**Hand-over after the visit: robot arm for machine tending**

The customer runs a group of machining shops. It needs a six-axis collaborative robot arm to load lathes, stack cases and carry welding torches. It runs the cells itself, two shifts a day, and pays for every repair. Its present arms go back to the supplier for one bad joint. Together with similar shops we expect 1,000 arms a year. This is a mid-priced product: cost matters, but so do stopped machines.

**Work**
- Payload 10 kg, with its centre up to 100 mm in front of the tool face.
- Reach 1,350 mm, from the shoulder axis to the centre of the last joint.
- Repeatability within 0.05 mm.
- At least 150°/s at base and shoulder, and 200°/s at the other joints.
- At least 300° each way at the base and wrist, and 150° each way at the elbow.

**Fitting in**
- Grippers follow ISO 9409-1-50-4-M6.
- Existing pedestals have 240 mm square tops, with four M10 bolts and two 8 mm dowels on a 185 mm circle.
- Existing cabinets give 48 V DC, about 500 W in typical work, and commands over a two-wire CAN bus.
- Two people lift the arm into place, so 45 kg at most.
- Loose cables have caught on fixtures. Nothing may hang outside the arm.

**Surroundings and people**
- Coolant splash and dust, IP54, 0 to 40 °C.
- Operators work beside it without a fence. It must stop when it touches someone.
- If power fails while it stands still, it must hold its load. The tool may settle by 50 mm at most.

**Repair**
- The shop's own fitter must be able to change any one joint on site with hand tools, within half a shift, leaving the other joints assembled.

**Design reasoning**

## What the outstretched arm asks

The links are 647, 600.5 and 102.5 mm long, which makes the 1,350 mm reach. The worst load lies further out. The wrist can turn so that the payload's centre is √(102.5² + 194²) = 219 mm from the first wrist axis, or 1,467 mm from the shoulder. The arm's own weight below is an estimate, still to be tested.

| Joint | Payload alone | With own weight | Continuous | Peak |
|---|---|---|---|---|
| Shoulder | 98.1 N × 1.467 m = 144 N m | about 270 | 281 | 433 |
| Elbow | 98.1 × 0.820 = 80 N m | about 122 | 140 | 204 |
| First wrist joint | 98.1 × 0.219 = 21.5 N m | about 25 | 29 | 70 |

The base joint carries no weight about its own axis, but it has to swing the whole arm. It gets the shoulder's drive.

## Decisions

**1. A repair unit is one joint.** Each joint is a closed module in a T-shaped housing, with its output at one end, a cap at the other and a port at the side. Motors gathered in the base would lighten the arm, but belts or shafts would then run through several joints, and one repair would open them all.

**2. Three drive sizes, not one.** A single size would simplify spares. But three large main bearings at the wrist would add 3 × (2.05 − 0.31) = 5.2 kg, or about 64 N m at the shoulder, which has only 11 N m to spare. So two joints are large, one is medium and three are small.

**3. Gears without play.** A planetary gear with 3 arc minutes of play would let the tool move 1,467 × 0.00087 = 1.3 mm. I use strain wave sets, sizes 32, 25 and 17, all 100 to 1.
- The motors give 4.3, 2.4 and 0.42 N m. At 70 % gear efficiency that is 301, 168 and 29 N m. The gear sets the continuous limit at the two larger sizes, the motor at the wrist.
- At 3,000, 3,750 and 4,000 rpm the outputs can reach 180, 225 and 240°/s.
- One crossed roller bearing per joint takes thrust and tilt in a single row. The base's sees about 440 N m of tilt, mostly from the shoulder's peak; its maker must confirm the life.
- A 19-bit encoder on the output resolves 2π × 1,350 / 2¹⁹ = 0.016 mm at full reach.

**4. Seams that open from the side.** Once a module is in place, its own body covers the screws of an ordinary flange. An outside flange would need a ring of 12 mm washers round the 150 mm port, making it at least 174 mm across. Instead, hexagon screws stand in a socket. A keyhole plate drops over their heads, twists and is tightened from the side.
- The large seam has twelve M6 at 10 kN each. It slips at 12 × 10 kN × 0.15 × 63 mm = 1,130 N m, against a peak of 433.
- The medium and small joint seams slip at about 400 and 112 N m, against 204 and 70.
- At a turning seam, an acetal ring slides back to bare the screws. The open gap is 6 mm at the large joints and 3.85 mm at the wrist, for spanners 4.5 and 3 mm thick. A rubber band then holds the ring shut.

**5. A pin holds the arm, and a clutch protects the gear.** A spring-applied disc brake of the same torque needs a coil that lifts about 280 N. Here a light spring lifts a pin between the four spokes of a steel star, and a small solenoid holds the pin down while there is power. The star is clamped between friction linings and slips at 2 × 0.35 × 280 N × 19.9 mm = 3.9 N m, or 390 N m at the joint. The elbow's slips at 190 N m and the wrist's at 45. All hold the loads above and stay under the gears' repeated peaks. A catch at speed adds the gear's friction and reaches 390 / 0.7 = 557 N m at the large joints, which the gear bears only now and then: its momentary limit is about 840. The price is a small drop before a spoke meets the pin. At the shoulder and elbow a second pin, half a spoke's pitch from the first, halves it. The base shares the shoulder's parts, and so has two as well.

**6. Stiff tubes between castings.** The upper arm is a 114 mm tube with a 3 mm wall. The forearm's 76 × 2.5 mm section would bend about four times as much there. At the bored end, 433 N m gives 433,000 / (π × 55.6² × 2.8) = 16 MPa, so stiffness decides, not strength. Ribs inside the extrusions take the flange screws, and each flange's spigot is also bonded all round.

**7. All wires inside.** Two power and two CAN wires run through a hollow output shaft in every joint, with a 16 mm bore at the three larger joints and 8 mm at the wrist. Slip rings would allow endless turning, but nobody asks for it, and they wear. The wires simply twist, a full turn each way at most.

**8. Electronics under the caps.** Each joint has its own drive board, so only four wires cross a seam. At the three larger joints an aluminium block leads the bridge's heat to the encoder plate, and from there through the bearing carrier into the housing.

## Making 1,000 arms a year

- **Housings and elbow:** A356, gravity die cast, then machined and painted. The quantities, 1,000 to 2,000 of each, justify metal dies; milling from solid would cut away most of the block. Pockets need 2° of draft. The elbow's inside needs a sand core.
- **Tubes:** 6063-T6 extrusions, sawn and machined at the ends.
- **Base, flanges, carriers and tool end:** 6061-T6, turned and milled.
- **Rotor shafts and brake pins:** 42CrMo4, turned, hardened where they rub, and ground.
- **Brake stars, pressure rings and encoder plates:** laser cut.
- **Caps:** PC-ABS, injection moulded. **Bands:** NBR, moulded. **Cap gaskets:** die-cut foam, self-adhesive on one side.
- **Bought:** gear sets, motors, bearings, seals, encoders, solenoids, linings, connectors and screws.

## Assembly and joint exchange

1. Fit seal, stator and rotor in the housing, and close the motor with its carrier.
2. Add gear, main bearing, sliding ring, output flange and hollow shaft.
3. Add brake, encoders and board. Test the module on the bench.
4. Bond, dowel and screw the flanges to the tubes.
5. Build up from the base. At each of the ten seams, feed the wires, enter the keyholes, twist, fit the radial locating screw, and tighten crosswise to 10, 3 or 1.25 N m (M6, M4, M3).
6. Slide the ring shut where the seam turns, then stretch the band on.
7. Connect and tie the wires, stick the gaskets to the housings' rims, and fit the caps.

To change a joint, support the arm, open its cap and its neighbour's, free the wires and undo the seams at its two ends.

## Check against the brief

| Target | Verdict |
|---|---|
| 10 kg, 100 mm out | To be tested: the shoulder has only 4 % in hand, on an estimated own weight |
| Reach 1,350 mm | Met: 1,350 |
| Repeatability 0.05 mm | To be tested |
| 150 and 200°/s | Met: 178 at base and shoulder, 223 at the elbow, 237 at the wrist |
| 300° and 150° each way | Met: 360° and 168° |
| Tool face, pedestal pattern | Met |
| 240 mm pedestal top | Met: flange 214 mm across; the supply socket reaches 119 mm from the centre, so its plug stands out over the edge |
| 48 V, CAN | Voltage and bus met. For moments the arm draws 42 A × 48 V = 2,016 W, and the cabinet needs a 2 Ω resistor for what the motors feed back; the customer has still to say whether the existing cabinets allow both |
| 500 W typical | To be tested |
| 45 kg | Met: design figure 38.5 kg; the link-by-link estimate is about 40 kg |
| Nothing hanging outside | Missed with a welding torch, whose hose package can't pass the wrist's 8 mm bore, and with an air-driven gripper, as the model has no air line; otherwise met along the arm, as only the supply cable at the base and a gripper's own lead are outside. Question to the customer: may such hoses hang from a balancer overhead? |
| IP54, 0 to 40 °C | To be tested, also whether coolant cracks the PC-ABS caps round their screws |
| Stop on contact | To be tested |
| Work beside people without a fence | Missed: if power fails at speed, three seams can slip open and drop the arm until they have keys; and without power, someone caught under the arm can't be freed quickly until the brakes have a release outside |
| Settling under 50 mm | To be tested: with one pin at each joint, four spokes and 100 to 1 would allow 0.9° apiece, or (1,467 + 820 + 219 + 194) × 0.0157 = 42 mm, and the clutches slip further as they catch the arm. With 30 % of the load lost in the gear, the shoulder's alone would add 189 / (390 − 189) × 23 = 22 mm. More spokes would pass too fast for a pin to rise between them at full speed. Shoulder and elbow each have a second pin instead, half a spoke's pitch from the first, which halves their drop and slip. The drop is then (2,287 / 2 + 413) × 0.0157 = 24 mm. The slip, reckoned likewise for every joint, is 11 mm from the shoulder, 5 from the elbow and 4 from the wrist. That makes 44 mm, without the fall while the pins rise, and if the gears do lose that 30 %: both to be measured |
| Two shifts a day | To be tested: motor heat, and the life of twisting wires and gears |
| Joint changed in half a shift | Access provided; time, and the spanner's swing over the pedestal, to be tested |
| Mid-priced | Not costed |

The design still has these weak spots:
- Contact is sensed from motor current, without torque sensors, which saves six sensors but is less sensitive. Whenever someone is within reach, a scanner must therefore slow the arm to a speed set from measured contact forces; cycles will lengthen.
- No joint has a hard stop; software alone limits the twist of the wires, and stops the elbow at 168°, beyond which the first wrist housing would meet the shoulder. A limit that cuts the power without that software has still to be designed.
- The 106 seam screws are tightened by hand with special short-jawed spanners.
- With the upper arm upright, most of the base's 433 N m peak can twist the seam at that arm's elbow end, which slips at about 400. The forearm's seams slip at 8 × 4.5 kN × 0.15 × 34 mm = 184 N m. The controller limits the twist that reaches them to two thirds of that, 267 and 123 N m, so such swings gather speed more slowly. It can't when power fails at speed and the base's clutch catches the arm, at 390 / 0.7 = 557 N m with the gear's friction, and a seam that slips back to its keyholes' eyes drops the arm. Safety beside people is missed until keys sized to bear that whole twist replace the radial screws at these three seams. Their number and shape have still to be worked out: at the forearm they must carry 557 / 0.0415 = 13,400 N through rims 3 mm thick, and at the elbow's inner corner nothing can be put in from the side.
- To release a brake under load, the motor must first back the star off its pin. Without power, the arm has to be lifted off the pin by hand and a screwed cap opened, as the release rods lie beneath it. That is too slow for someone caught under the arm, so the brakes need a release that works from outside.

The model that follows doesn't have the seam keys, the independent limit or the outside brake release yet. Until they are in, and each cell has its scanner, I won't release the arm.

design.py (build123d, millimetres) builds the pieces and their assembly, and ends with product, the parts list, where each made piece names the folder of its shop programs. Its other words: bodies: what moves as one, the first standing still; joins: how the copies of a body hold; joints: a tree, each at 0 in the pose drawn; stops: copies that meet at the end of a range; couples: gears, screws, belts and cables; followers: pushed along until they touch; springs: their two ends; cables: drawn only; order: each copy with the way it comes from, and how far; show: about six seconds of the product at work; stands: false if it is held, hung or bolted down; mounted: what a wall, door or bench holds; carries: the load of its use; yearly: how many are made in a year; spec: the ratings, loads, sizes and flows of such a product; drives: what moves each axis; tools: tool points with their payload. Part 1 of 3:

FILE: design.py
"""Six-axis collaborative arm, 10 kg, 1350 mm: six joint modules in T-housings, joined by keyhole couplings."""

import math
from functools import cache
from types import SimpleNamespace as Sizes

from build123d import *


# ---------------------------------------------------------------- axes
SHOULDER_HEIGHT = 163
UPPER_ARM, FOREARM = 647, 600.5
SHOULDER_OFFSET, ELBOW_OFFSET, WRIST_OFFSET = 197, 123.5, 128  # along the three parallel axes
WRIST_LENGTH, TOOL_LENGTH = 102.5, 94
UPPER_ARM_ANGLE, FOREARM_ANGLE, TOOL_DIP = 45, 143, 45
TRAVEL, ELBOW_TRAVEL = 360, 168  # each way; the elbow's drive has no stop either, but beyond this the first wrist housing meets the shoulder
RATIO = 100

# ---------------------------------------------------------------- screws and fits
PITCH = {2: 0.4, 2.5: 0.45, 3: 0.5, 4: 0.7, 5: 0.8, 6: 1, 8: 1.25}
TAP_DRILL = {2: 1.6, 2.5: 2.05, 3: 2.5, 4: 3.3, 5: 4.2, 6: 5, 8: 6.8}
CLEARANCE = {2: 2.4, 2.5: 2.9, 3: 3.4, 4: 4.5, 5: 5.5, 6: 6.6, 8: 9, 10: 11}
HEAD = {2: 3.8, 2.5: 4.5, 3: 5.5, 4: 7, 5: 8.5, 6: 10, 8: 13}  # ISO 4762
KEY = {2: 1.5, 2.5: 2, 3: 2.5, 4: 3, 5: 4, 6: 5, 8: 6}
COUNTERBORE = {2.5: 5, 3: 6, 4: 8, 5: 10, 6: 11}
HEXAGON = {3: (5.5, 2), 4: (7, 2.8), 6: (10, 4)}  # ISO 4017: across flats, height
WASHER = {3: (7, 0.5), 4: (9, 0.8), 6: (12, 1.6)}  # ISO 10673, captive on its screw: outside, thickness
SLIP = 0.04  # play of a spigot in its bore
CLOSE = 0.02  # of those that centre the gear and the rotor, which are finish-turned to H7/g6
PLAY = 0.12  # of a keyhole plate in its socket, in which it has to turn
PRESS = 0.012  # interference of a ground shaft in a bearing, k5
SEAT, END_FLOAT = 0.02, 0.15  # play of a bearing's bonded outer ring: H7, and lengthwise at the rear one, which takes up the stack's tolerances
BOND = 0.06  # play of a bonded seat
EDGE, LEAD = 0.3, 0.5  # broken edge, lead-in
DRAFT, BORE_DRAFT = 2, 1  # of the castings' pockets and long bores

# ---------------------------------------------------------------- couplings
# A socket with standing hexagon screws takes a plate with keyholes; a radial screw clocks it. Washers spread the screws' 10, 4.5 and 2.5 kN (M6, M4, M3)
# over the slots' edges, at under 170 MPa, so that the joints' couplings slip at 1130, 400 and 112 N m. Inner sizes
LARGE_PORT = Sizes(d=150, socket=142, deep=7, pcd=126, count=12, m=6, length=16, eye=12.5, twist=11, phase=8, lock=6, hub=52, rib=4)
MEDIUM_PORT = Sizes(d=116, socket=110, deep=6, pcd=98, count=12, m=4, length=12, eye=9.5, twist=11, phase=8, lock=5, hub=44, rib=3.5)
FOREARM_PORT = Sizes(d=86, socket=80, deep=6, pcd=68, count=8, m=4, length=12, eye=9.5, twist=14, phase=14.5, lock=5, hub=28, rib=3)
SMALL_PORT = Sizes(d=75, socket=70, deep=5, pcd=60, count=10, m=3, length=10, eye=7.5, twist=14, phase=10, lock=5, hub=26, rib=3)
LOCK_SCREW, LOCK_RISE = 3, 2  # the radial screw, and its height over the socket's floor
NOTCH_WIDE, NOTCH_DEEP = 3.1, 2.6
SPANNER = {3: (3, 1.25), 4: (3.5, 3), 6: (4.5, 10)}  # for the coupling screws: the greatest thickness of its head, and their torque in N m

# ---------------------------------------------------------------- drives
# Behind the motor the shoulder and elbow drives share their parts. Bearings and seals are bore, outside, width.
# The collar behind the circlip is short, as it bears 280 N at most. A brake spring is wire, outside, coils and free length; a bush outside and length; a nut pitch, width across flats and height. Two brake pins lie half a spoke's pitch apart.
HEAVY_TAIL = Sizes(name="Heavy", bearing=(40, 52, 7), inner=(20, 27, 4), press=PRESS, wall=13, pocket=81, plate=3, seat=35, groove=33, flats=32.8, clip=1.5, collar=1.2,
                   hub=44, wave=0.65, squeeze=0.9, preload=140, shim=(45, 1), tip=34.5, root=7, root_fillet=6, pins=(120, 75), pin_r=33.5, pin=8, cup=5.5, bush=(12, 10), spring=(0.35, 5, 9, 16.5),
                   solenoid=Sizes(r=36, d=16, long=20, thread=8, pitch=0.75, armature=9, pole=4, newtons=(3, 25), grams=(19, 7)),
                   ring=46, readers=(22, 295), reader_high=9, nut=(1, 24, 3), bore=16, hole=20, head=40, head_thick=3, head_pcd=31, head_screw=(3, 8))
LIGHT_TAIL = Sizes(name="Light", bearing=(20, 27, 4), inner=(10, 15, 4), press=0.01, wall=9, pocket=53, plate=2, seat=18, groove=17, flats=16.8, clip=1.2, collar=0.9,
                   hub=24, wave=0.35, squeeze=0.55, preload=61, shim=(25, 0.5), tip=21.5, root=4, root_fillet=4, pins=(120,), pin_r=21.5, pin=5, cup=3.3, bush=(8, 8), spring=(0.25, 3, 12, 12),
                   solenoid=Sizes(r=23, d=13, long=15, thread=6, pitch=0.5, armature=7, pole=3, newtons=(1.8, 16), grams=(9.5, 3.2)),
                   ring=28, readers=(40, 282), reader_high=8, nut=(0.5, 12, 2), bore=8, hole=15, head=23, head_thick=2, head_pcd=17, head_screw=(2, 6))
STAR_THICK, STAR_GAP, STAR_PLAY, SPOKES, SPOKE_TIP = 1.5, 1, 0.2, 4, 2
PRESSURE_RING, LINING = 1, 0.5  # their thicknesses, on each side of the star
FLAT_PLAY = 0.2  # of the keyed rings across the rotor shaft's flats; the wave washers keep the encoder's ring from moving in it
WAVES, WAVE_ROOM, GROOVE_PLAY = 3, 0.4, 0.1  # of a wave washer, and their height as fitted; the circlip in its groove
FRICTION_SHIM = 0.2  # under the gear's cup
SHAFT_ROOM = 2  # of that shim's and the clamp ring's bore over the output shaft's size, as both float on their screws
SEAL_GRIP, SEAL_LIP, SEAL_TRACK = 0.3, 0.8, 0.1  # a shaft seal's oversize outside and undersize at the lip; its track is so much thinner than the bearing that passes over it
PIN_STROKE, PIN_PROUD, PIN_ROOF, PIN_VENT = 2, 0.5, 2, 1.5
SOLENOID_ROD, RELEASE_ROD = 2, 3
CARRIER_PILOT, CARRIER_SPIGOT = 4, 3  # over the motor's diameter, and its length
PLATE_RISE, BAY_CORNER = 4, 4
READER = Sizes(long=8, wide=16, holes=11, foot=2, gap=0.5, screw=(2, 4), cable=1.6)  # its gap is set with a feeler, in the play of its screws
RING_THICK, RING_GAP, INNER_FLOAT = 3, 0.5, 0.3  # of the encoder rings; between the output's and the rotor's end; of the bearing between the two shafts
HEAT_BLOCK = Sizes(long=16, wide=32, high=13, holes=20, screw=(3, 8), sink=6.8, pad=2.5)  # the pad is squeezed to 2
BOARD_THICK = 1.6
SIGNAL_WIRE, PLUG_PITCH, PLUG_ENTRY, SMALL_PLUG_ENTRY = 1, 1.25, 2.2, 1.5
# Where the four wires land on a board: the power pair's diameter, its terminals' pitch and height, the length over which the wires fan out, and the CAN plug's distance
MAIN_TAP = Sizes(name="Heavy", wire=3, pole=13.5, entry=6, fan=17, aside=17.5)
ELBOW_TAP = Sizes(name="Heavy", wire=3, pole=10.5, entry=6, fan=14, aside=14.5)
WRIST_TAP = Sizes(name="Light", wire=1.6, pole=3.5, entry=3, fan=6, aside=8)
TOOL_TAP = Sizes(wire=1.6, pole=3, entry=2.2, aside=9.5, peg=3, peg_x=4.6, room=15)  # Micro-Fit 3.0, whose peg snaps into the board behind its mouth; its plug needs the room before it
BRAKE_PLUG = Sizes(aside=5, room=8, contacts=3)  # JST SH: from the solenoid's side to the header's middle, the plug's room before its mouth, and its contacts behind it
TOOL_PLUGS_X, TOOL_IO = 12, (-15, 4.5)  # the mouths of the tool board's plugs; the tool socket's two have four and five ways, and each passes its threaded hole
PAIR_Y = SIGNAL_WIRE + 0.1  # the middle of the power pair, and of its terminals
TIE = Sizes(wide=2.5, thick=1, head=(4.7, 5, 3.6), hole=3)
SHAFT_ANGLE, LEADS_ANGLE = 165, 240
RIBS, RIB_PHASE = 6, 30


def drive(**sizes):
    """The sizes of a drive, with the heights of its stack over the housing's front face."""
    d = Sizes(**sizes)
    d.cup_z = d.main_deep - 1
    d.spline_z = d.cup_z + d.cup_long
    d.wall_z = d.spline_z + d.spline_wide
    d.bearing_z = d.wall_z + d.seal[2] + d.shoulder
    d.motor_z = d.bearing_z + d.bearing[2]
    d.stack_z = d.motor_z + 1 + d.overhang
    d.deck_z = d.stack_z + d.stack + 1
    d.tail_z = d.deck_z + d.overhang
    d.carrier_z = d.tail_z + d.tail.wall
    d.plate_z = d.carrier_z + PLATE_RISE
    d.star_z = d.carrier_z + STAR_GAP
    d.clutch_z = d.star_z - LINING - PRESSURE_RING
    d.washer_z = d.star_z + STAR_THICK + LINING + PRESSURE_RING
    d.shim_z = d.washer_z + d.washers * d.tail.wave + WAVE_ROOM
    d.ring_z = d.shim_z + d.tail.shim[1]
    d.clip_z = d.ring_z + RING_THICK
    d.shaft_z = d.clip_z + d.tail.clip + d.tail.collar
    d.nut_z = d.shaft_z + RING_GAP + RING_THICK
    d.end_z = d.nut_z + d.tail.nut[2] + 0.5
    return d


LARGE = drive(
    name="Large", port=LARGE_PORT, tail=HEAVY_TAIL, seam=14, speed=178, rated=281, peak=433, washers=2,
    main=144, main_flange=8, main_body=122, main_deep=15, rollers=100, roller=7, main_pcd=133, main_count=12, main_screw=(5, 12), main_grams=2050,
    hub=96, hub_root=3, nose=56, flange_pcd=80, flange_screw=(6, 16),
    gear=32, teeth_d=81.28, spline=110, spline_wide=14, spline_pcd=100, spline_screw=(5, 25), cup_long=24, boss=52, boss_thick=6.5, cup_bore=26,
    cup_pcd=40, cup_count=8, cup_screw=(8, 20), clamp=4, cam_pcd=42.5, cam_screw=(4, 20), gear_grams=(445, 178, 267),
    seal=(50, 65, 8), shoulder=2, bearing=(50, 65, 7), hollow=35,
    motor=115, stack=25, overhang=6.5, air_d=87, magnet_bore=72, rim=2.8, slots=24, poles=28, torque=4.3, rpm=3000, motor_grams=(545, 290, 365), lead=2.6, leads_r=60.6,
    sleeve=124, carrier=139, carrier_pcd=129, carrier_screw=(5, 35), notch=16, pillar_pcd=130, pillars=(45, 135, 225, 315), pillar=4, cap_screw=(4, 10),
    board=138, port_tap=MAIN_TAP, shaft_tap=MAIN_TAP, tie_r=13, bridge=22.5, pole=10.5, entry=6, amps=(25, 39), cooled=True)
MEDIUM = drive(
    name="Medium", port=MEDIUM_PORT, tail=HEAVY_TAIL, seam=12, speed=223, rated=140, peak=204, washers=1,
    main=111, main_flange=7, main_body=93, main_deep=12, rollers=76, roller=5.5, main_pcd=102, main_count=12, main_screw=(4, 10), main_grams=990,
    hub=72, hub_root=3, nose=44, flange_pcd=58, flange_screw=(5, 12),
    gear=25, teeth_d=63.5, spline=85, spline_wide=10, spline_pcd=75, spline_screw=(4, 18), cup_long=22, boss=42, boss_thick=5, cup_bore=21,
    cup_pcd=32, cup_count=8, cup_screw=(6, 16), clamp=3, cam_pcd=33, cam_screw=(3, 16), gear_grams=(210, 84, 126),
    seal=(40, 52, 5), shoulder=1.5, bearing=(40, 52, 7), hollow=26,
    motor=85, stack=23, overhang=5.5, air_d=63, magnet_bore=51, rim=2.2, slots=18, poles=20, torque=2.4, rpm=3750, motor_grams=(291, 170, 191), lead=2, leads_r=45,
    sleeve=92, carrier=106, carrier_pcd=98, carrier_screw=(4, 30), notch=14, pillar_pcd=96, pillars=(45, 135, 225, 315), pillar=4, cap_screw=(4, 10),
    board=104, port_tap=ELBOW_TAP, shaft_tap=WRIST_TAP, tie_r=22, bridge=22.5, pole=10.5, entry=6, amps=(17, 23), cooled=True)
SMALL = drive(
    name="Small", port=SMALL_PORT, tail=LIGHT_TAIL, seam=9.5, speed=237, rated=29, peak=70, washers=1,
    main=72, main_flange=5, main_body=60, main_deep=8, rollers=48, roller=4, main_pcd=66, main_count=8, main_screw=(2.5, 8), main_grams=310,
    hub=46, hub_root=0, nose=26, flange_pcd=36, flange_screw=(3, 12),
    gear=17, teeth_d=43.18, spline=60, spline_wide=6.5, spline_pcd=54, spline_screw=(3, 12), cup_long=21.5, boss=27.2, boss_thick=3.5, cup_bore=11,
    cup_pcd=19, cup_count=6, cup_screw=(4, 12), clamp=2, cam_pcd=19, cam_screw=(2.5, 10), gear_grams=(75, 30, 45),
    seal=(25, 32, 4), shoulder=1, bearing=(25, 32, 4), hollow=13,
    motor=50, stack=14, overhang=4, air_d=35, magnet_bore=26, rim=1.6, slots=18, poles=20, torque=0.42, rpm=4000, motor_grams=(69, 43, 49), lead=1.4, leads_r=30,
    sleeve=57, carrier=67, carrier_pcd=60, carrier_screw=(3, 25), notch=11, pillar_pcd=60, pillars=(60, 180, 300), pillar=3, cap_screw=(3, 6),
    board=66, port_tap=WRIST_TAP, shaft_tap=WRIST_TAP, tie_r=10.5, bridge=10.5, pole=3.5, entry=3, amps=(4.4, 10.5), cooled=False)
SPLINE_COUNT, FLANGE_COUNT, CAM_COUNT, HEAD_COUNT = 16, 12, 4, 3  # the first two circles slip at over three times the rated torque
PILOT = 1.5  # height of the small centring spigots

# ---------------------------------------------------------------- housings and caps
# front: front face to the port's axis; reach: joint axis to the port's rim; rim, top: the cap's seat and its end, behind the port's axis
LARGE_SHELL = Sizes(name="Large", drive=LARGE, port=LARGE_PORT, barrel=152, bore=141, front=84, reach=99, rim=68.5, slant=10, top=98, blend=5,
                    cap=148, wall=3, fins=6.5, panel=None, board_rise=15, cap_rise=25, slot=20)
MEDIUM_SHELL = Sizes(name="Medium", drive=MEDIUM, port=MEDIUM_PORT, barrel=118, bore=108, front=63, reach=70, rim=55, slant=10, top=90, blend=4,
                     cap=115, wall=2.5, fins=5, panel=(30, 76), board_rise=15, cap_rise=15, slot=16)
WRIST_SHELL = Sizes(name="Wrist", drive=SMALL, port=FOREARM_PORT, barrel=88, bore=79, front=68.5, reach=58, rim=38, slant=14, top=70, blend=4,
                    cap=87, wall=2.5, fins=None, panel=None, board_rise=10, cap_rise=40, slot=12)
SMALL_SHELL = Sizes(name="Small", drive=SMALL, port=SMALL_PORT, barrel=76.5, bore=69, front=43, reach=50, rim=31.5, slant=14, top=62, blend=4,
                    cap=75.5, wall=2.5, fins=None, panel=None, board_rise=10, cap_rise=5, slot=12)
FLARE, FLARE_LONG, CAP_PLAY = 0.6, 5, 1  # the lip of a housing, which stays as it is cast, under its cap
SKIRT, SKIRT_DROP, BEAD_HIGH = 1.4, 1.2, 4.7  # the cap's bead, which reaches over that lip
CAP_DRAFT, FIN_HIGH, FIN_WIDE, WELL_FLOOR = 1.5, 2, 2, 2.5
FIELD_INSET, FIELD_HIGH, FIELD_ROOF = 3.5, 2, 2  # the caps without fins have a raised field
BEVEL, BEVEL_FROM = 20, 0.66  # and slope off to both sides, from this share of their radius
GASKET, GASKET_GAP = 3, 2  # closed-cell foam, squeezed by a third: the cap stands on a stack that strays by 0.3
CAP_WASHER = 0.5  # seals the hole of a cap's screw

# ---------------------------------------------------------------- base, tubes, elbow, tool end
BASE = Sizes(d=214, thick=18, column=146, lip=8, bore=108, floor=6, high=SHOULDER_HEIGHT - LARGE_SHELL.front - LARGE.seam)
BOLT_CIRCLE, BOLT_HOLE, BASE_DOWEL = 185, CLEARANCE[10], 8
BOX = Sizes(wide=46, high=25, thread=20, pitch=1, bore=19, passage=16, screw=(4, 20), screw_x=90, screw_y=17)
BOX_SLEEVE = Sizes(bore=12.6, grip=0.8, long=6)
BASE_SOCKET = Sizes(neck=18, neck_long=6, ring=27, ring_long=7, thread_long=8)
UPPER_TUBE = Sizes(d=114, wall=3, pcd=MEDIUM_PORT.pcd, ribs=12, rib=9, pilot=108.4, spigot_bore=88, screw=(5, 25), sink=9.5, dowel_rib=7)
FOREARM_TUBE = Sizes(d=76, wall=2.5, pcd=64, ribs=8, rib=7.5, pilot=71.4, spigot_bore=56, screw=(4, 25), sink=7.5, dowel_rib=0)
SPIGOT_LONG, SPIGOT_GAP, TUBE_GRIP, TUBE_DOWEL = 12, 0.5, 2.5, (4, 12)  # the dowel takes a screw's place near the neutral axis of the weight's moment
SHOULDER_END = Sizes(port=LARGE_PORT, tube=UPPER_TUBE, band=13, gap=6.5, root=0, long=27, bore=82)
ELBOW_END = Sizes(port=MEDIUM_PORT, tube=UPPER_TUBE, band=7, gap=4.5, root=0, long=12.5, bore=72)
FOREARM_END = Sizes(port=FOREARM_PORT, tube=FOREARM_TUBE, band=8, gap=4.5, root=1.5, long=12.5, bore=44)  # its small plate bends at the neck, so the groove's corners are round
BAND_THICK, BAND_PROUD, BAND_STRETCH = 2, 0.3, 1.4
BAND_SWELL = 1.13  # a band's free width over its room, at a fixed seam
LIP_THICK, LIP_ROOT, LIP_SLOT = 0.8, 0.6, 1.2  # of the band at a turning seam; from the sliding ring to the lip's root; the room behind the lip
RING_PLAY, RING_LIFT, RING_EDGE = 0.5, 0.05, 0.1  # of a sliding ring on its bearing, the grease film under it, and its broken edges
ELBOW_DROP = ELBOW_OFFSET - MEDIUM_SHELL.front - MEDIUM.seam  # socket's rim to the forearm's axis
ELBOW_REACH = 64
ELBOW_ROWS = [(0, 58, 42, 0), (15, 57.5, 43.5, 2), (30, 55.5, 43, 5), (45, 52, 40, 6), (60, 48, 35, 5), (75, 44.5, 30.5, 2), (90, 43, 27.5, 0)]  # angle, outer and inner radius, shift of the inner
UPPER_SPAN = UPPER_ARM - LARGE_SHELL.reach - MEDIUM_SHELL.reach  # from rim to rim
FOREARM_SPAN = FOREARM - ELBOW_REACH - WRIST_SHELL.reach
UPPER_TUBE.long = UPPER_SPAN - SHOULDER_END.long - ELBOW_END.long
FOREARM_TUBE.long = FOREARM_SPAN - 2 * FOREARM_END.long
UPPER_TUBE.phase = -(MEDIUM_PORT.phase + MEDIUM_PORT.twist)  # the ribs lie behind the keyholes' eyes, which let the driver through
FOREARM_TUBE.phase = 0  # these lie between the keyholes
TOOL = Sizes(d=SMALL_PORT.d, long=TOOL_LENGTH - SMALL_SHELL.front - SMALL.seam, ring=30, bore=48, land=15, room=64, spigot=4, seam_z=-8.5, seam=(0.6, 0.3),
             pcd=58, angles=(28, 64, 100, 172, 208, 244, 280, 352), screw=(3, 25), dowel=(3, 8), dowel_proud=2.8, dowel_slot=0.3, socket_z=-19.5, socket_angle=180,
             board=52, board_pcd=44, board_rise=4, pillars=(60, 120, 240, 300))  # the eight screws slip at 125 N m
FACE = Sizes(pilot=63, pilot_long=6.5, recess=31.5, recess_deep=6, pcd=50, thread=6, thread_deep=8, dowel=6, dowel_deep=6)  # ISO 9409-1-50-4-M6
TOOL_SOCKET = Sizes(thread=8, pitch=0.5, inside=6, ring=10, flutes=20, long=13.5, spot=11, sunk=0.5)  # M8, IEC 61076-2-104

# ================================================================ helpers
UP = (Align.CENTER, Align.CENTER, Align.MIN)
DOWN = (Align.CENTER, Align.CENTER, Align.MAX)
FLIP = Rot(180, 0, 0)


def tan(angle):
    return math.tan(math.radians(angle))


def polar(r, angle):
    return r * math.cos(math.radians(angle)), r * math.sin(math.radians(angle))


def spaced(count, phase=0):
    return [phase + k * 360 / count for k in range(count)]


def circle_of(pcd, angles, z=0, flip=False):
    """Places on a bolt circle; their z points away from the work."""
    return [Pos(*polar(pcd / 2, a), z) * (FLIP if flip else Pos()) for a in angles]


def contour(*corners):
    """A closed turned contour from corners (diameter, z[, chamfer or minus radius]), as points (r, z, radius of the arc that leads there)."""
    points = []
    for before, (d, z, *cut), after in zip((corners[-1], *corners), corners, (*corners[1:], corners[0])):
        if not any(cut):
            points.append((d / 2, z, 0))
            continue
        here = Vector(d / 2, z)
        back, on = ((Vector(p[0] / 2, p[1]) - here).normalized() for p in (before, after))
        leg = cut[0] if cut[0] > 0 else -cut[0] / tan(back.get_angle(on) / 2)
        a, b = here + back * leg, here + on * leg
        points += [(a.X, a.Y, 0), (b.X, b.Y, 0 if cut[0] > 0 else math.copysign(cut[0], back.cross(on).Z))]
    return points


def half_section(points):
    with BuildSketch(Plane.XZ) as half:
        with BuildLine():
            for a, b in zip(points, (*points[1:], points[0])):
                RadiusArc(a[:2], b[:2], b[2]) if b[2] else Line(a[:2], b[:2])
        make_face()
    return half.sketch


def turned(points):
    with BuildPart() as body:
        revolve(half_section(points), Axis.Z)
    return body.part


def ring_contour(bore, outside, z0, z1, edge=EDGE):
    return contour((bore, z0, edge), (outside, z0, edge), (outside, z1, edge), (bore, z1, edge))


def thread_depth(m, engaged):
    return math.ceil(2 * (engaged + 1.5 * PITCH[m])) / 2


def core_depth(m, deep):
    return deep + math.ceil(4 * PITCH[m]) / 2


def cut_tapped(places, m, deep):
    """Blind tapped holes: the thread, and the core hole under it."""
    core, below = TAP_DRILL[m], core_depth(m, deep)
    hole = turned(contour((0, 0), (m, 0), (m, -deep), (core, -deep), (core, -below), (0, -below)))
    with Locations(*places):
        add(hole, mode=Mode.SUBTRACT)


def cut_holes(places, d, deep):
    with Locations(*places):
        Cylinder(d / 2, deep, align=DOWN, mode=Mode.SUBTRACT)


def cut_notch(angle, r, wide):
    """A round-ended notch, open to the rim, whose end has its centre at r."""
    with BuildSketch() as notch:
        with Locations(Rot(0, 0, angle) * Pos(r + 50, 0)):
            SlotCenterToCenter(100, wide)
    extrude(notch.sketch, 300, both=True, mode=Mode.SUBTRACT)


def cut_bay(angle, floor, wide, top=300):
    """A flat-bottomed notch, open to the rim, that reaches in to the radius floor and up to top."""
    with BuildSketch(Plane.XY.offset(top)) as bay:
        with Locations(Rot(0, 0, angle) * Pos(floor + 50, 0)):
            RectangleRounded(100, wide, BAY_CORNER)
    extrude(bay.sketch, -600, mode=Mode.SUBTRACT)


def blade(places, long, wide, high):
    """Drafted ribs that stand out along x from each place and thicken downward."""
    foot = wide / 2 + high * tan(DRAFT)
    with BuildPart() as rib:
        with BuildSketch(Plane.YZ):
            Polygon((-foot, -high), (foot, -high), (wide / 2, 0), (-wide / 2, 0), align=None)
        extrude(amount=long)
    return [place * rib.part for place in places]


# ================================================================ couplings (z = 0 at the socket's rim, the socket below)
def coupling_angles(p):
    return spaced(p.count, p.phase)


def coupling_thread(p):
    return thread_depth(p.m, p.length - p.deep)


def keyhole_land(p):
    """The height of the face on which the washers bear."""
    return -WASHER[p.m][1]


def flange_neck(p, root=0):
    """root: the radius at its foot, which ends short of the keyholes' eyes."""
    return p.pcd - p.eye - max(3, 2 * root + 0.5)


def lock_place(p, d):
    """Where the radial screw's head bears on a rim of diameter d."""
    return Pos(d / 2, 0, LOCK_RISE - p.deep) * Rot(0, 90, 0)


def cut_socket(place, p, d, bore=True):
    if bore:
        recess = turned(contour((0, 0), (p.socket + 2 * LEAD, 0), (p.socket, -LEAD), (p.socket, -p.deep), (0, -p.deep)))
        add(place * recess, mode=Mode.SUBTRACT)
    cut_tapped([place * at for at in circle_of(p.pcd, coupling_angles(p), -p.deep)], p.m, coupling_thread(p))
    cut_holes([place * lock_place(p, d)], LOCK_SCREW, (d - p.socket) / 2 + 1)


def cut_keyholes(p):
    with BuildSketch() as keyholes:
        for a in coupling_angles(p):
            SlotArc(Edge.make_circle(p.pcd / 2, start_angle=a, end_angle=a + p.twist), CLEARANCE[p.m])
        with PolarLocations(p.pcd / 2, p.count, p.phase + p.twist):
            Circle(p.eye / 2)
        with Locations((p.socket / 2, 0)):
            SlotCenterToCenter(2 * NOTCH_DEEP, NOTCH_WIDE)
    extrude(keyholes.sketch, -p.deep, mode=Mode.SUBTRACT)


# ================================================================ housings (z = 0 at the front face, the port along +x)
def port_place(h):
    return Location(Plane((h.reach, 0, h.front), x_dir=(0, 0, 1), z_dir=(1, 0, 0)))


def rim_plane(h, rise=0):
    return Plane((0, 0, h.front + h.rim + rise), x_dir=(1, 0, tan(h.slant)), z_dir=(-tan(h.slant), 0, 1))


def on_rim(h, d, rise):
    """The ellipse in which a cylinder of diameter d meets the slanted rim."""
    with BuildSketch(rim_plane(h, rise)) as oval:
        Ellipse(d / 2 / math.cos(math.radians(h.slant)), d / 2)
    return oval.sketch


@cache
def t_body(barrel, port, front, reach, blend):
    with BuildPart() as body:
        with Locations(Pos(0, 0, front) * Rot(0, 0, 180)):
            Cylinder(barrel / 2, 3 * barrel)
        with Locations(Plane((0, 0, front), x_dir=(0, 0, 1), z_dir=(1, 0, 0))):
            Cylinder(port / 2, reach, align=UP)
        fillet([e for e in body.edges() if e.geom_type not in (GeomType.CIRCLE, GeomType.LINE)], blend)
    return body.part


def housing_skin(h, stock=0, front=0):
    """The outside of a T-housing, with stock on its port and rim, and on its front face."""
    r, lip, collar = h.barrel / 2, h.barrel + 2 * FLARE, h.port.d
    nose = min(collar, h.drive.port.d + 1)
    with BuildPart() as step:  # the collar at the output end, behind which a crease sweeps round the barrel
        with BuildSketch(Plane.XZ) as collar_side:
            with BuildLine():
                crease = ThreePointArc((-1.1 * r, 0.52 * r), (0, 0.39 * r), (1.05 * r, -0.08 * r))
                Polyline(crease @ 1, (1.05 * r, -r), (-1.1 * r, -r), crease @ 0)
            make_face()
        for side in (-1, 1):  # drafted toward both halves of the die
            extrude(collar_side.sketch, 2 * r, dir=(0, side, tan(DRAFT)))
        with Locations(Rot(0, 0, 180)):
            Cylinder(collar / 2, 4 * r, mode=Mode.SUBTRACT)
    with BuildPart() as skin:
        add(t_body(h.barrel, h.port.d, h.front, h.reach + stock, h.blend))
        loft([on_rim(h, h.barrel - 1, -FLARE_LONG - 2.5), on_rim(h, lip, -SKIRT_DROP - 1), on_rim(h, lip, 10)], ruled=True)
        add(step.part, mode=Mode.SUBTRACT)
        if nose < collar:  # the first wrist housing narrows to its smaller output
            add(turned(contour((nose, -9), (2 * collar, -9), (2 * collar, 16), (collar + 6, 16), (nose, 0))), mode=Mode.SUBTRACT)
        split(bisect_by=Plane.XY.offset(-front), keep=Keep.TOP)
        split(bisect_by=rim_plane(h, stock), keep=Keep.BOTTOM)
    return skin.part


def gap_floor(d):
    return d.wall_z + d.spline_screw[1] - d.spline_wide + (6 if d.spline_pcd > d.motor else 0)


def sleeve_pockets(h, rise=0):
    """The cast pockets between the motor's sleeve and the shell, parted by the ribs that the carrier is screwed to"""
    d = h.drive
    top, floor = d.deck_z + rise, gap_floor(d)
    inner, outer = (lambda z: d.sleeve + 2 * (d.deck_z - z) * tan(DRAFT)), (lambda z: h.bore - 1.5 - 2 * (d.deck_z - z) * tan(DRAFT))
    ribs = blade([Rot(0, 0, a) * Pos(d.motor / 3, 0, top) for a in spaced(RIBS, RIB_PHASE)], h.bore / 2, 2.2 * d.carrier_screw[0] - 2 * rise * tan(DRAFT), top - floor + 1)
    with BuildPart() as pockets:
        add(turned(contour((inner(top), top), (inner(floor), floor, -1.5), (outer(floor), floor, -1.5), (outer(top), top))))
        add(ribs, mode=Mode.SUBTRACT)
    return pockets.part


def port_pockets(h, rise=0):
    """The cast pockets between the ribs of the side port"""
    p = h.port
    top, floor = rise - p.deep, 0.3 * h.barrel - h.reach
    grown = lambda d, z, way: d + way * 2 * (-p.deep - z) * tan(DRAFT)
    land = p.pcd - 2.2 * p.m
    boss = turned(contour((0, top), (grown(2.4 * p.m, top, 1), top), (grown(2.4 * p.m, floor, 1), floor - 1), (0, floor - 1)))
    hub = turned(contour(*[(grown(d, z, way), z) for d, way, z in ((p.hub, -1, top), (p.hub + 2 * p.rib, 1, top), (p.hub + 2 * p.rib, 1, floor - 1), (p.hub, -1, floor - 1))]))
    spokes = [a for a in coupling_angles(p) if abs(polar(p.hub / 2, a)[1]) > h.slot / 2 + p.rib / 2 or polar(1, a)[0] < 0]  # none across the cable slot
    ribs = blade([Rot(0, 0, a) * Pos(p.hub / 2 + p.rib / 2, 0, top) for a in spokes], p.d / 2, p.rib - 2 * rise * tan(DRAFT), top - floor + 1)
    outside = land if p.d < 100 else p.pcd + p.m
    with BuildPart() as pockets:
        add(turned(contour((0, top), (grown(outside, top, -1), top), (grown(outside, floor, -1), floor), (0, floor))))
        add([hub, *ribs], mode=Mode.SUBTRACT)
        if outside > land:
            add([at * boss for at in circle_of(p.pcd, coupling_angles(p))], mode=Mode.SUBTRACT)
        with Locations(port_place(h).inverse() * Pos(0, 0, h.front) * Rot(0, 0, 180)):
            Cylinder(h.barrel / 2 - 0.5, 3 * h.barrel, mode=Mode.SUBTRACT)
    return port_place(h) * pockets.part


def shell_bore(h, z):
    """Above the deck the shell stays as it is cast."""
    return h.bore + 2 * (z - h.drive.deck_z) * tan(BORE_DRAFT)


def rim_top(h):
    return h.front + h.rim + (h.barrel / 2 + FLARE) * tan(h.slant)


def housing_bore(h):
    """The room in a housing, from the front to the cap's end"""
    d = h.drive
    spline_step = [(d.main_body, d.wall_z - 4), (d.spline, d.wall_z - 4, LEAD)] if d.spline < d.main_body else []
    lip, seat, top = d.bearing[1] - 0.3 * (d.bearing[1] - d.bearing[0]), d.bearing[1] + SEAT, h.front + h.top
    pilot, ledge = d.motor + CARRIER_PILOT, d.deck_z - CARRIER_SPIGOT - EDGE
    return contour((0, 0), (d.main_body + 4, 0), (d.main_body, 0, LEAD), *spline_step, (d.spline, d.wall_z), (d.seal[1], d.wall_z, EDGE), (d.seal[1], d.wall_z + d.seal[2]),
                   (lip, d.wall_z + d.seal[2]), (lip, d.bearing_z), (seat, d.bearing_z), (seat, d.motor_z, EDGE), (d.motor - d.rim, d.motor_z),
                   (d.motor - d.rim, d.stack_z), (d.motor + BOND, d.stack_z), (d.motor + BOND, ledge, LEAD), (pilot, ledge), (pilot, d.deck_z, EDGE),
                   (h.bore, d.deck_z), (shell_bore(h, top), top), (0, top))[2:]


def cable_slot(h):
    """The way for the wires from the port into the shell: the heights of its two ends' centres, and the x of its floor."""
    d = h.drive
    return max(h.front, d.wall_z + 4 + h.slot / 2), h.front + h.port.pcd / 2 - 1.6 * h.port.m - h.slot / 2, d.sleeve / 2 + 1


def housing_threads(d):
    """Bolt circles of a housing: diameter, angles, height of the mouth, thread, depth."""
    return ((d.main_pcd, spaced(d.main_count, 180 / d.main_count), 0, d.main_screw[0], thread_depth(d.main_screw[0], d.main_screw[1] - main_grip(d))),
            (d.spline_pcd, spaced(SPLINE_COUNT, 180 / SPLINE_COUNT), d.wall_z, d.spline_screw[0], thread_depth(d.spline_screw[0], d.spline_screw[1] - d.spline_wide)),
            (d.carrier_pcd, spaced(RIBS, RIB_PHASE), d.deck_z, d.carrier_screw[0], thread_depth(d.carrier_screw[0], d.carrier_screw[1] - d.plate_z + d.deck_z)))


def main_grip(d):
    return d.main_flange - d.main_screw[0] - 0.2


def housing(h):
    low, high, floor = cable_slot(h)
    bore = housing_bore(h)
    with BuildPart() as part:
        add(housing_skin(h))
        add(turned([(0, 0, 0), *bore]), mode=Mode.SUBTRACT)
        add(sleeve_pockets(h), mode=Mode.SUBTRACT)
        add(port_pockets(h), mode=Mode.SUBTRACT)
        cut_socket(port_place(h), h.port, h.port.d)
        with BuildSketch(Plane.YZ.offset(floor)):
            with Locations((0, (low + high) / 2)):
                SlotCenterToCenter(high - low, h.slot, rotation=90)
        extrude(amount=h.reach, mode=Mode.SUBTRACT)
        for pcd, angles, z, m, deep in housing_threads(h.drive):
            cut_tapped(circle_of(pcd, angles, z, flip=z < h.drive.deck_z), m, deep)
    return part.part


def board_z(h):
    return h.drive.plate_z + h.drive.tail.plate + h.board_rise


def cap_seat(h):
    return board_z(h) + BOARD_THICK + h.cap_rise


def cap_wall(h, inset, z):
    return h.cap - 2 * inset - 2 * (z - h.front - h.rim) * tan(CAP_DRAFT)


def cap_mouth(h):
    return h.barrel + 2 * FLARE + CAP_PLAY


def cap_well(d):
    return COUNTERBORE[d.pillar] + 0.6


def cut_bevels(h, inset=0):
    for side in (-1, 1):
        slope = Plane((0, side * BEVEL_FROM * h.cap / 2, h.front + h.top + FIELD_HIGH), z_dir=(0, side * tan(BEVEL), 1))
        split(bisect_by=slope.offset(-inset), keep=Keep.BOTTOM)


def cap_outside(h):
    """The cap as the cavity forms it: a solid down to the skirt's edge."""
    d, top, low = h.drive, h.front + h.top, h.front + h.rim - h.barrel / 3
    bead, well = cap_mouth(h) + 2 * SKIRT, cap_well(d)
    seat, rim, field = cap_seat(h) + WELL_FLOOR, cap_wall(h, 0, top), cap_wall(h, FIELD_INSET, top)
    end = [(rim, top, -h.wall), (0, top)] if h.fins else [(rim, top, -2), (field, top, -0.5), (field - 1.5, top + FIELD_HIGH, -1.2), (0, top + FIELD_HIGH)]
    with BuildPart() as cap:
        add(turned(contour((0, low), (cap_wall(h, 0, low), low), *end)))
        split(bisect_by=rim_plane(h, -SKIRT_DROP))
        loft([on_rim(h, bead, -SKIRT_DROP), on_rim(h, bead - 0.2, BEAD_HIGH - 1), on_rim(h, h.cap - 2, BEAD_HIGH + 2)], ruled=True)
        fillet([e for e in cap.edges() if all(BEAD_HIGH - 0.5 < rim_plane(h).to_local_coords(e @ u).Z < BEAD_HIGH + 2 for u in (0, 0.5, 1))], h.wall / 2)  # the bead's root
        if h.fins:
            with BuildPart() as grooves:
                with BuildSketch(Plane.XZ):
                    with Locations((0, top - FIN_HIGH / 2 + 0.5)):
                        with GridLocations(h.fins, 0, 2 * int((h.cap / 2 - h.wall - 2) / h.fins), 1):
                            Trapezoid(h.fins - FIN_WIDE + 0.6, FIN_HIGH + 1, 84, rotation=180)
                extrude(amount=h.cap, both=True)
                with Locations(*circle_of(d.pillar_pcd, d.pillars, top)):
                    Cone(well / 2 + 1.8, well / 2 + 1.2, 4 * FIN_HIGH, mode=Mode.SUBTRACT)
                if h.panel:  # the plain field of the elbow cap
                    with Locations((0, 0, top)):
                        Box(h.panel[0] - 1, h.panel[1], 4 * FIN_HIGH, mode=Mode.SUBTRACT)
            add(grooves.part, mode=Mode.SUBTRACT)
            with Locations(*circle_of(d.pillar_pcd, d.pillars, seat)):
                Cone(well / 2, well / 2 + (top + 1 - seat) * tan(CAP_DRAFT), top + 1 - seat, align=UP, mode=Mode.SUBTRACT)
        else:  # its screws lie in wells that are open to the rim
            cut_bevels(h)
            with BuildSketch(Plane.XY.offset(seat)):
                with Locations(*[Rot(0, 0, a) * Pos(d.pillar_pcd / 2 + 10, 0) for a in d.pillars]):
                    SlotCenterToCenter(20, well)
            extrude(amount=top + FIELD_HIGH + 1 - seat, taper=-CAP_DRAFT, mode=Mode.SUBTRACT)
        cut_holes(circle_of(d.pillar_pcd, d.pillars, seat), CLEARANCE[d.pillar], WELL_FLOOR)
    return cap.part


def under_bevels(h, low):
    """The room between a cap's wall and its two bevels, rounded where they meet; the rounding runs out just inside the wall"""
    high, inset = h.front + h.top + h.cap / 4, h.wall - 0.05
    with BuildPart() as room:
        add(turned(contour((0, low), (cap_wall(h, inset, low), low), (cap_wall(h, inset, high), high), (0, high))))
        cut_bevels(h, FIELD_ROOF)
        fillet(room.edges().filter_by(GeomType.ELLIPSE), h.wall / 2)
    return room.part


def cap_inside(h):
    """The room in the cap, with the bosses that stand on the pillars"""
    d, low = h.drive, h.front + h.rim - h.barrel / 3
    roof, seat, boss = h.front + h.top + (-h.wall - FIN_HIGH if h.fins else FIELD_HIGH - FIELD_ROOF), cap_seat(h), cap_well(d) + 3
    ledge, field = roof - FIELD_HIGH, cap_wall(h, FIELD_INSET + FIELD_ROOF, roof)
    end = [(cap_wall(h, h.wall, roof), roof, -1)] if h.fins else [(cap_wall(h, h.wall, ledge), ledge, -0.6), (field + 1, ledge, -1.5), (field - 1, roof, -0.6)]
    with BuildPart() as post:  # a boss, tied to the wall
        with BuildSketch(Plane.XY.offset(seat)):
            with Locations((d.pillar_pcd / 2 + 10, 0)):
                SlotCenterToCenter(20, boss if not h.fins or h.cap - d.pillar_pcd - boss < 12 else 0.6 * h.wall)
            with Locations((d.pillar_pcd / 2, 0)):
                Circle(boss / 2)
        extrude(amount=roof + 1 - seat, taper=-CAP_DRAFT)
    with BuildPart() as room:
        add(turned(contour((0, low), (cap_wall(h, h.wall, low), low), *end, (0, roof))))
        split(bisect_by=rim_plane(h, -SKIRT_DROP))
        if not h.fins:
            add(under_bevels(h, low), mode=Mode.INTERSECT)
        add([Rot(0, 0, a) * post.part for a in d.pillars], mode=Mode.SUBTRACT)
        loft([on_rim(h, cap_mouth(h) + 0.2, -SKIRT_DROP), on_rim(h, cap_mouth(h), GASKET_GAP)], ruled=True)
    return room.part


def cap(h):
    with BuildPart() as part:
        add(cap_outside(h))
        add(cap_inside(h), mode=Mode.SUBTRACT)
    return part.part


def gasket_ovals(h):
    stretch = 1 / math.cos(math.radians(h.slant))
    return [(d / 2 * stretch, d / 2) for d in (h.barrel + 2 * FLARE, shell_bore(h, rim_top(h)))]


def gasket(h):
    outer, inner = gasket_ovals(h)
    with BuildPart() as part:
        with BuildSketch():
            Ellipse(*outer)
            Ellipse(*inner, mode=Mode.SUBTRACT)
        extrude(amount=GASKET)
    return part.part


# ================================================================ turned pieces of a drive, in the housing's frame
def output_flange_contour(d):
    """In the coupling's frame. The large and the medium one carry the arm's tilting moment, to and fro, so the roots of their hubs are rounded."""
    p, t = d.port, d.tail
    back = d.seam - d.main_flange - 0.5
    return contour((t.inner[0] + 1, t.head_thick - p.deep), (t.head, t.head_thick - p.deep), (t.head, -p.deep, EDGE), (p.socket - PLAY, -p.deep, LEAD), (p.socket - PLAY, keyhole_land(p), EDGE),
                   (flange_neck(p), keyhole_land(p)), (flange_neck(p), 0), (d.hub, 0, -d.hub_root), (d.hub, back, EDGE), (d.nose - SLIP, back), (d.nose - SLIP, back + PILOT, EDGE), (t.inner[0] + 1, back + PILOT, EDGE))


def flange_grip(d):
    return d.port.deep + d.seam - d.main_flange - 0.5 - d.flange_screw[0] - 0.3


def output_flange(d):
    p, t, m = d.port, d.tail, d.flange_screw[0]
    with BuildPart() as part:
        revolve(half_section(output_flange_contour(d)), Axis.Z)
        cut_keyholes(p)
        screws = circle_of(d.flange_pcd, spaced(FLANGE_COUNT), -p.deep, flip=True)
        cut_holes(screws, CLEARANCE[m], 30)
        cut_holes(screws, COUNTERBORE[m], m + 0.3)
        cut_holes(circle_of(t.head_pcd, spaced(HEAD_COUNT), t.head_thick - p.deep, flip=True), t.head_screw[0], 30)
    return part.part


def output_face(d):
    return -d.seam - d.port.deep


def nut_thread(d):
    """From where the output shaft's end is plain, and from where it is threaded."""
    return d.shaft_z + 1.5, d.nut_z - 0.5


def output_shaft_contour(d, stock=0):
    """stock: what is left on the bearing's seat for grinding."""
    t, face, plain = d.tail, output_face(d), nut_thread(d)[0]
    seat, neck = t.inner[0] + t.press + stock, t.inner[0] + 0.8
    end = [(seat, plain - LEAD), (t.inner[0], plain), (t.inner[0], d.end_z, EDGE)]
    return contour((t.bore, face, EDGE), (t.head - SLIP, face, EDGE), (t.head - SLIP, face + t.head_thick, EDGE), (neck, face + t.head_thick), (neck, d.shaft_z - t.inner[2]),
                   (seat, d.shaft_z - t.inner[2]), *end, (t.bore, d.end_z, EDGE))


def output_shaft(d):
    t = d.tail
    with BuildPart() as part:
        revolve(half_section(output_shaft_contour(d)), Axis.Z)
        cut_holes(circle_of(t.head_pcd, spaced(HEAD_COUNT), output_face(d), flip=True), CLEARANCE[t.head_screw[0]], t.head_thick)
    return part.part


def abutment(bearing):
    """The diameter of a shoulder that touches the inner ring only."""
    return bearing[0] + 0.35 * (bearing[1] - bearing[0])


def cam_thick(d):
    return d.spline_wide - 0.5


def clip_groove(d):
    """The wave washer pushes the circlip against its far wall."""
    return d.clip_z - GROOVE_PLAY, d.clip_z + d.tail.clip


def rotor_shaft_contour(d, grooved=True, stock=0):
    """stock: what is left for grinding on the seal's track and on the seats of both bearings."""
    t, nose, magnets, (near, far) = d.tail, d.wall_z - 0.5, d.stack_z - 2, clip_groove(d)
    seat, back, bore, floor = d.magnet_bore - BOND, d.stack_z + d.stack + 2, t.inner[1] - 2, d.shaft_z - t.inner[2] - INNER_FLOAT
    track, front, rear = (size + stock for size in (d.seal[0] - SEAL_TRACK, d.bearing[0] + PRESS, t.bearing[0] + PRESS))
    groove = [(t.seat, near), (t.groove, near), (t.groove, far), (t.seat, far)] if grooved else []
    collar = [(abutment(d.bearing), d.motor_z + 1), (d.magnet_bore + 3, d.motor_z + 1, EDGE), (d.magnet_bore + 3, magnets, EDGE)]
    hollow = [(bore, back - 4), (d.hollow, back - 4)] if d.hollow > bore else []
    return contour((d.hollow, nose, EDGE), (track, nose, LEAD), (track, d.bearing_z - 0.5), (front, d.bearing_z), (front, d.motor_z), (abutment(d.bearing), d.motor_z), *collar,
                   (seat, magnets), (seat, back, LEAD), (abutment(t.bearing), back), (abutment(t.bearing), d.tail_z), (rear, d.tail_z), (rear, d.clutch_z, EDGE), (t.seat, d.clutch_z), *groove,
                   (t.seat, d.shaft_z, EDGE), (t.inner[1] + SEAT, d.shaft_z, EDGE), (t.inner[1] + SEAT, floor), (bore, floor), *hollow)


def cam_thread(d):
    return thread_depth(d.cam_screw[0], d.cam_screw[1] - cam_thick(d))


def rotor_shaft(d):
    with BuildPart() as part:
        revolve(half_section(rotor_shaft_contour(d)), Axis.Z)
        cut_tapped(circle_of(d.cam_pcd, spaced(CAM_COUNT), d.wall_z - 0.5, flip=True), d.cam_screw[0], cam_thread(d))
        with Locations(*circle_of(d.tail.flats + 4, spaced(2), d.clutch_z)):  # two flats drive the clutch's rings and the encoder's
            Box(4, d.tail.seat, d.shaft_z - d.clutch_z, align=UP, mode=Mode.SUBTRACT)
    return part.part


def clamp_bore(d):
    return max(d.cup_bore, d.tail.inner[0] + SHAFT_ROOM)


def clamp_ring_contour(d):
    return ring_contour(clamp_bore(d), max(d.boss, d.cup_pcd + HEAD[d.cup_screw[0]] + 1), 0, d.clamp)


def clamp_ring(d):
    with BuildPart() as part:
        revolve(half_section(clamp_ring_contour(d)), Axis.Z)
        cut_holes(circle_of(d.cup_pcd, spaced(d.cup_count), d.clamp), CLEARANCE[d.cup_screw[0]], d.clamp)
    return part.part


def carrier_contour(d):
    """A bell that centres in the housing and holds the rotor's rear bearing. Its rim fences the brake star off from the wires."""
    t, b, pilot, low = d.tail, d.tail.bearing, d.motor + CARRIER_PILOT - CLOSE, d.deck_z - CARRIER_SPIGOT
    lip, floor = b[1] - 0.3 * (b[1] - b[0]), d.tail_z + b[2] + END_FLOAT
    return contour((d.motor + 0.6, low, EDGE), (pilot, low, EDGE), (pilot, d.deck_z), (d.carrier, d.deck_z, LEAD), (d.carrier, d.plate_z, LEAD), (t.pocket, d.plate_z, EDGE),
                   (t.pocket, d.carrier_z), (lip, d.carrier_z, EDGE), (lip, floor), (b[1] + SEAT, floor), (b[1] + SEAT, d.tail_z, EDGE), (d.motor - d.rim, d.tail_z),
                   (d.motor - d.rim, d.deck_z), (d.motor + 0.6, d.deck_z))


def wire_r(d):
    """The radius at which wires rise past carrier, plate and board."""
    return d.sleeve / 2 + 1.5 + d.port_tap.wire / 2


def leads_floor(d):
    return d.leads_r - d.lead / 2 - 1


def edge_bays(d):
    return (0, wire_r(d) - d.port_tap.wire / 2 - 1, d.notch), (LEADS_ANGLE, leads_floor(d), d.notch)


def skirt_bay(d):
    """Lets the tab of the windings out."""
    return LEADS_ANGLE, d.motor / 2 - d.rim - BAY_CORNER - 1, d.notch, d.tail_z


def stud(m):
    return 2 * m


def pillar_thread(d):
    return thread_depth(d.pillar, stud(d.pillar) - d.tail.plate)


def carrier_screws(d):
    return circle_of(d.carrier_pcd, spaced(RIBS, RIB_PHASE), d.plate_z)


def pin_places(d):
    return circle_of(2 * d.tail.pin_r, d.tail.pins, d.carrier_z)


def bush_seat(t):
    return t.bush[0] + BOND, t.bush[1]


def carrier(d):
    with BuildPart() as part:
        revolve(half_section(carrier_contour(d)), Axis.Z)
        cut_holes(carrier_screws(d), CLEARANCE[d.carrier_screw[0]], 50)
        cut_tapped(circle_of(d.pillar_pcd, d.pillars, d.plate_z), d.pillar, pillar_thread(d))
        cut_holes(pin_places(d), *bush_seat(d.tail))
        cut_holes(pin_places(d), PIN_VENT, d.tail.wall)
        for bay in (*edge_bays(d), skirt_bay(d)):
            cut_bay(*bay)
    return part.part


def reader_places(t):
    """These and the next two lie on the encoder plate, whose underside is z = 0."""
    return [Rot(0, 0, angle) * Pos(t.ring / 2 + READER.gap, 0, t.plate) for angle in t.readers]


def solenoid_places(t):
    return [Rot(0, 0, angle) * Pos(t.solenoid.r, 0, t.plate) for angle in t.pins]


def block_place(d):
    return Rot(0, 0, LEADS_ANGLE) * Pos(leads_floor(d) - 1 - HEAT_BLOCK.long / 2, 0, d.tail.plate)


def reader_holes():
    return [Pos(READER.long / 2 + 1, side * READER.holes / 2, 0) for side in (-1, 1)]


def block_holes(z=0):
    return [Pos(0, side * HEAT_BLOCK.holes / 2, z) * FLIP for side in (-1, 1)]

def encoder_plate(d):
    """Lies on the carrier's rim, and carries both encoder readers, each brake pin's solenoid and the heat block; z = 0 is its underside."""
    t, b = d.tail, HEAT_BLOCK
    with BuildPart() as part:
        with BuildSketch():
            Circle(d.carrier / 2 + 0.5)
            Circle(t.ring / 2 + 1, mode=Mode.SUBTRACT)
        extrude(amount=t.plate)
        cut_holes(circle_of(d.pillar_pcd, d.pillars, t.plate), CLEARANCE[d.pillar], t.plate)
        cut_holes(solenoid_places(t), t.solenoid.thread, t.plate)
        cut_holes([at * hole for at in reader_places(t) for hole in reader_holes()], READER.screw[0], t.plate)
        if d.cooled:
            with Locations(*[block_place(d) * hole for hole in block_holes(-t.plate)]):
                CounterSinkHole(CLEARANCE[b.screw[0]] / 2, b.sink / 2, t.plate, counter_sink_angle=90)
        for bay in edge_bays(d):
            cut_bay(*bay)
        for angle in spaced(RIBS, RIB_PHASE):
            cut_notch(angle, d.carrier_pcd / 2, HEAD[d.carrier_screw[0]] + 1)
    return part.part


BLOCK_THREAD = thread_depth(HEAT_BLOCK.screw[0], HEAT_BLOCK.screw[1] - HEAVY_TAIL.plate)


def make_heat_block():
    """Leads the bridge's heat from the board to the encoder plate, and so through the carrier into the housing."""
    b = HEAT_BLOCK
    with BuildPart() as part:
        Box(b.long, b.wide, b.high, align=UP)
        cut_tapped(block_holes(), b.screw[0], BLOCK_THREAD)
    return part.part


def brake_star(t):
    """Its slender spokes are light, and spring enough to stop the star itself against the pin at full speed."""
    hub, taper = t.hub / 2, (t.root - SPOKE_TIP) / 2 / (t.tip - t.hub / 2)
    foot, phase = t.root / 2 + 2 * taper, t.pins[0] + 180 / SPOKES / len(t.pins)  # drawn clear of every pin
    with BuildPart() as part:
        with BuildSketch() as star:
            with Locations(Rot(0, 0, phase)):
                Circle(hub)
            with PolarLocations(0, SPOKES, phase):
                Polygon((hub - 2, -foot), (t.tip, -SPOKE_TIP / 2), (t.tip, SPOKE_TIP / 2), (hub - 2, foot), align=None)
            fillet([v for v in star.vertices() if math.hypot(v.X, v.Y) < hub + 1], t.root_fillet)
            Circle((t.seat + STAR_PLAY) / 2, mode=Mode.SUBTRACT)
        extrude(amount=STAR_THICK)
    return part.part


def keyed_ring(t, outside, thick, play):
    """A ring that fits the rotor shaft's end and its two flats. play: in the round bore, which centres it."""
    with BuildSketch() as bore:
        Circle((t.seat + play) / 2)
        Rectangle(t.flats + FLAT_PLAY, outside, mode=Mode.INTERSECT)
    with BuildPart() as part:
        Cylinder(outside / 2, thick, align=UP)
        extrude(bore.sketch, thick, mode=Mode.SUBTRACT)
    return part.part


def pressure_ring(t):
    return keyed_ring(t, t.hub, PRESSURE_RING, STAR_PLAY)


def brake_pin_contour(t, stock=0):
    """A cup round its spring. z = 0 on the carrier's floor, with the brake released: the pin's top lies under the star."""
    outside, low, roof = t.pin - SLIP + stock, PIN_PROUD - t.bush[1], PIN_PROUD - PIN_ROOF
    return contour((t.cup, low), (outside, low, EDGE), (outside, PIN_PROUD, 0.2), (0, PIN_PROUD), (0, roof), (t.cup, roof))


def brake_pin(t):
    with BuildPart() as part:
        revolve(half_section(brake_pin_contour(t)), Axis.Z)
    return part.part


def spring_fitted(t):
    return t.bush[1] + PIN_PROUD - PIN_ROOF


def brake_spring(t):
    """The heavy one pushes with 1.35 N while the pin is down and 1 N once it is up, the light one with 0.9 and 0.55 N: over ten times the weight that they lift."""
    wire, outside, *_ = t.spring
    with BuildPart() as part:
        Cylinder(outside / 2, spring_fitted(t), align=UP)
        Hole(outside / 2 - wire)
    return part.part


def band_wide(d):
    return d.main_flange - 1.2


def sliding_ring_contour(d):
    """It rides on the main bearing's rim, and the rubber band's lip pushes it against the socket's. Until the band is on, it slides back into the band's room and bares the coupling screws."""
    return ring_contour(d.main + RING_PLAY, d.port.d + 0.5, 0, d.seam - band_wide(d) - RING_LIFT, RING_EDGE)


def sliding_ring(d):
    with BuildPart() as part:
        revolve(half_section(sliding_ring_contour(d)), Axis.Z)
    return part.part


def joint_band_inside(d):
    """The corners of a joint band from the tip of its lip, round the slot behind that, to its bore. The lip stands over its room by its own thickness."""
    room, bore, outside, tip = band_wide(d), d.main - BAND_STRETCH, d.port.d + 0.8, d.main + RING_PLAY + 0.5
    slope, body = 2 * (LIP_ROOT + LIP_THICK) / (outside - tip), room - LIP_SLOT - LIP_THICK
    thick = LIP_THICK * math.hypot(1, slope)
    return [(tip, room + LIP_THICK), (tip, room + LIP_THICK - thick), (outside - 2 * LIP_THICK, room - LIP_ROOT + slope * LIP_THICK - thick), (outside - 2 * LIP_THICK, body), (bore, body), (bore, 0)]


def joint_band(d):
    """As moulded. Only its thin lip presses on the sliding ring, with 8 to 16 N, so that the seam drags by 0.2 N m at most."""
    outside = d.port.d + 0.8
    with BuildPart() as part:
        revolve(half_section(contour((outside, 0, -0.6), (outside, band_wide(d) - LIP_ROOT, -0.5), *joint_band_inside(d))), Axis.Z)
    return part.part


def tube_band_sizes(e):
    return e.port.d - 2 * BAND_THICK - BAND_STRETCH, e.port.d + 2 * BAND_PROUD, round(BAND_SWELL * e.band, 1)


def band(bore, outside, wide):
    """As moulded: tighter than its seat and wider than its room."""
    with BuildPart() as part:
        revolve(half_section(contour((bore, 0), (outside, 0, -0.6), (outside, wide, -0.6), (bore, wide))), Axis.Z)
    return part.part


def cable_bush_contour(t):
    """Lines a mouth of the output shaft, in which its barb holds it; z = 0 under its head."""
    bore = t.bore - 1.6 if t.bore < 10 else t.bore - 3
    return contour((bore, -4), (t.bore - 0.2, -4), (t.bore + 0.6, -2.8), (t.bore + 0.6, -2.4), (t.bore + 0.1, -2.1), (t.bore + 0.1, 0), (t.bore + 3, 0), (t.bore + 3, 1.5, EDGE), (bore, 1.5, 0.7))


def cable_bush(t):
    with BuildPart() as part:
        revolve(half_section(cable_bush_contour(t)), Axis.Z)
    return part.part


def bend(wire):
    return 3.4 * wire


def row_wide(wire):
    """Of the power pair and the CAN pair, side by side."""
    return 2 * (wire + SIGNAL_WIRE) + 0.5


def row_high(wire):
    """Of the wires' middles over a board, where they are tied to it."""
    return wire / 2 + 1.2


def ties(d):
    """The port's wires and the hollow shaft's: where each set is tied to the board, with x pointing away from its terminals."""
    return ((d.port_tap, Pos(wire_r(d) - bend(d.port_tap.wire), 0, BOARD_THICK)), (d.shaft_tap, Rot(0, 0, SHAFT_ANGLE - 180) * Pos(-d.tie_r, 0, BOARD_THICK)))


def reader_cable_r(d):
    return d.board / 2 - 5


def drive_board(d):
    t, s = d.tail, d.tail.solenoid
    with BuildPart() as part:
        Cylinder(d.board / 2, BOARD_THICK, align=UP)
        Hole(t.hole / 2)
        cut_holes(circle_of(d.pillar_pcd, d.pillars, BOARD_THICK), d.pillar + 0.25, BOARD_THICK)
        cut_holes([at * Pos(0, side * (row_wide(tap.wire) + TIE.thick) / 2) for tap, at in ties(d) for side in (-1, 1)], TIE.hole, BOARD_THICK)
        cut_bay(0, wire_r(d) - 2 * d.port_tap.wire, d.notch)
        cut_bay(LEADS_ANGLE, leads_floor(d), d.notch)
        for angle in t.readers:
            cut_notch(angle, reader_cable_r(d), READER.cable + 2.4)
        if d is SMALL:  # the solenoid stands through the board, where a finger reaches its release rod
            cut_notch(t.pins[0], s.r, s.d + 2)
        else:
            cut_holes(circle_of(2 * s.r, t.pins, BOARD_THICK), s.d + 2, BOARD_THICK)
    return part.part


# ================================================================ base
def base_contour():
    b, p = BASE, LARGE_PORT
    return contour((0, 0), (b.d, 0, 1), (b.d, b.thick, 1), (b.column, b.thick), (b.column, b.high - b.lip - 2), (p.d, b.high - b.lip), (p.d, b.high, EDGE),
                   (p.socket, b.high, LEAD), (p.socket, b.high - p.deep), (b.bore, b.high - p.deep, 1), (b.bore, b.floor, -3), (0, b.floor))


BASE_PLACE = Pos(0, 0, BASE.high) * Rot(0, 0, 90)
BOX_AXIS = BASE.thick + BOX.high / 2


def box_screws(z):
    return [Pos(BOX.screw_x, side * BOX.screw_y, z) * FLIP for side in (-1, 1)]


def make_base():
    m = BOX.screw[0]
    with BuildPart() as part:
        revolve(half_section(base_contour()), Axis.Z)
        cut_socket(BASE_PLACE, LARGE_PORT, LARGE_PORT.d, bore=False)
        cut_holes(circle_of(BOLT_CIRCLE, spaced(4, 45), BASE.thick), BOLT_HOLE, BASE.thick)
        cut_holes(circle_of(BOLT_CIRCLE, spaced(2, 90), BASE.thick), BASE_DOWEL, BASE.thick)
        cut_holes(box_screws(0), CLEARANCE[m], BASE.thick)
        cut_holes(box_screws(0), COUNTERBORE[m], m + 1)
        cut_holes([Pos(BASE.column / 2, 0, BOX_AXIS) * Rot(0, 90, 0)], BOX.passage, BASE.column / 4)
    return part.part


BOX_FACE = BASE.d / 2 - 1
BOX_THREAD = thread_depth(BOX.screw[0], BOX.screw[1] - BASE.thick + BOX.screw[0] + 1)
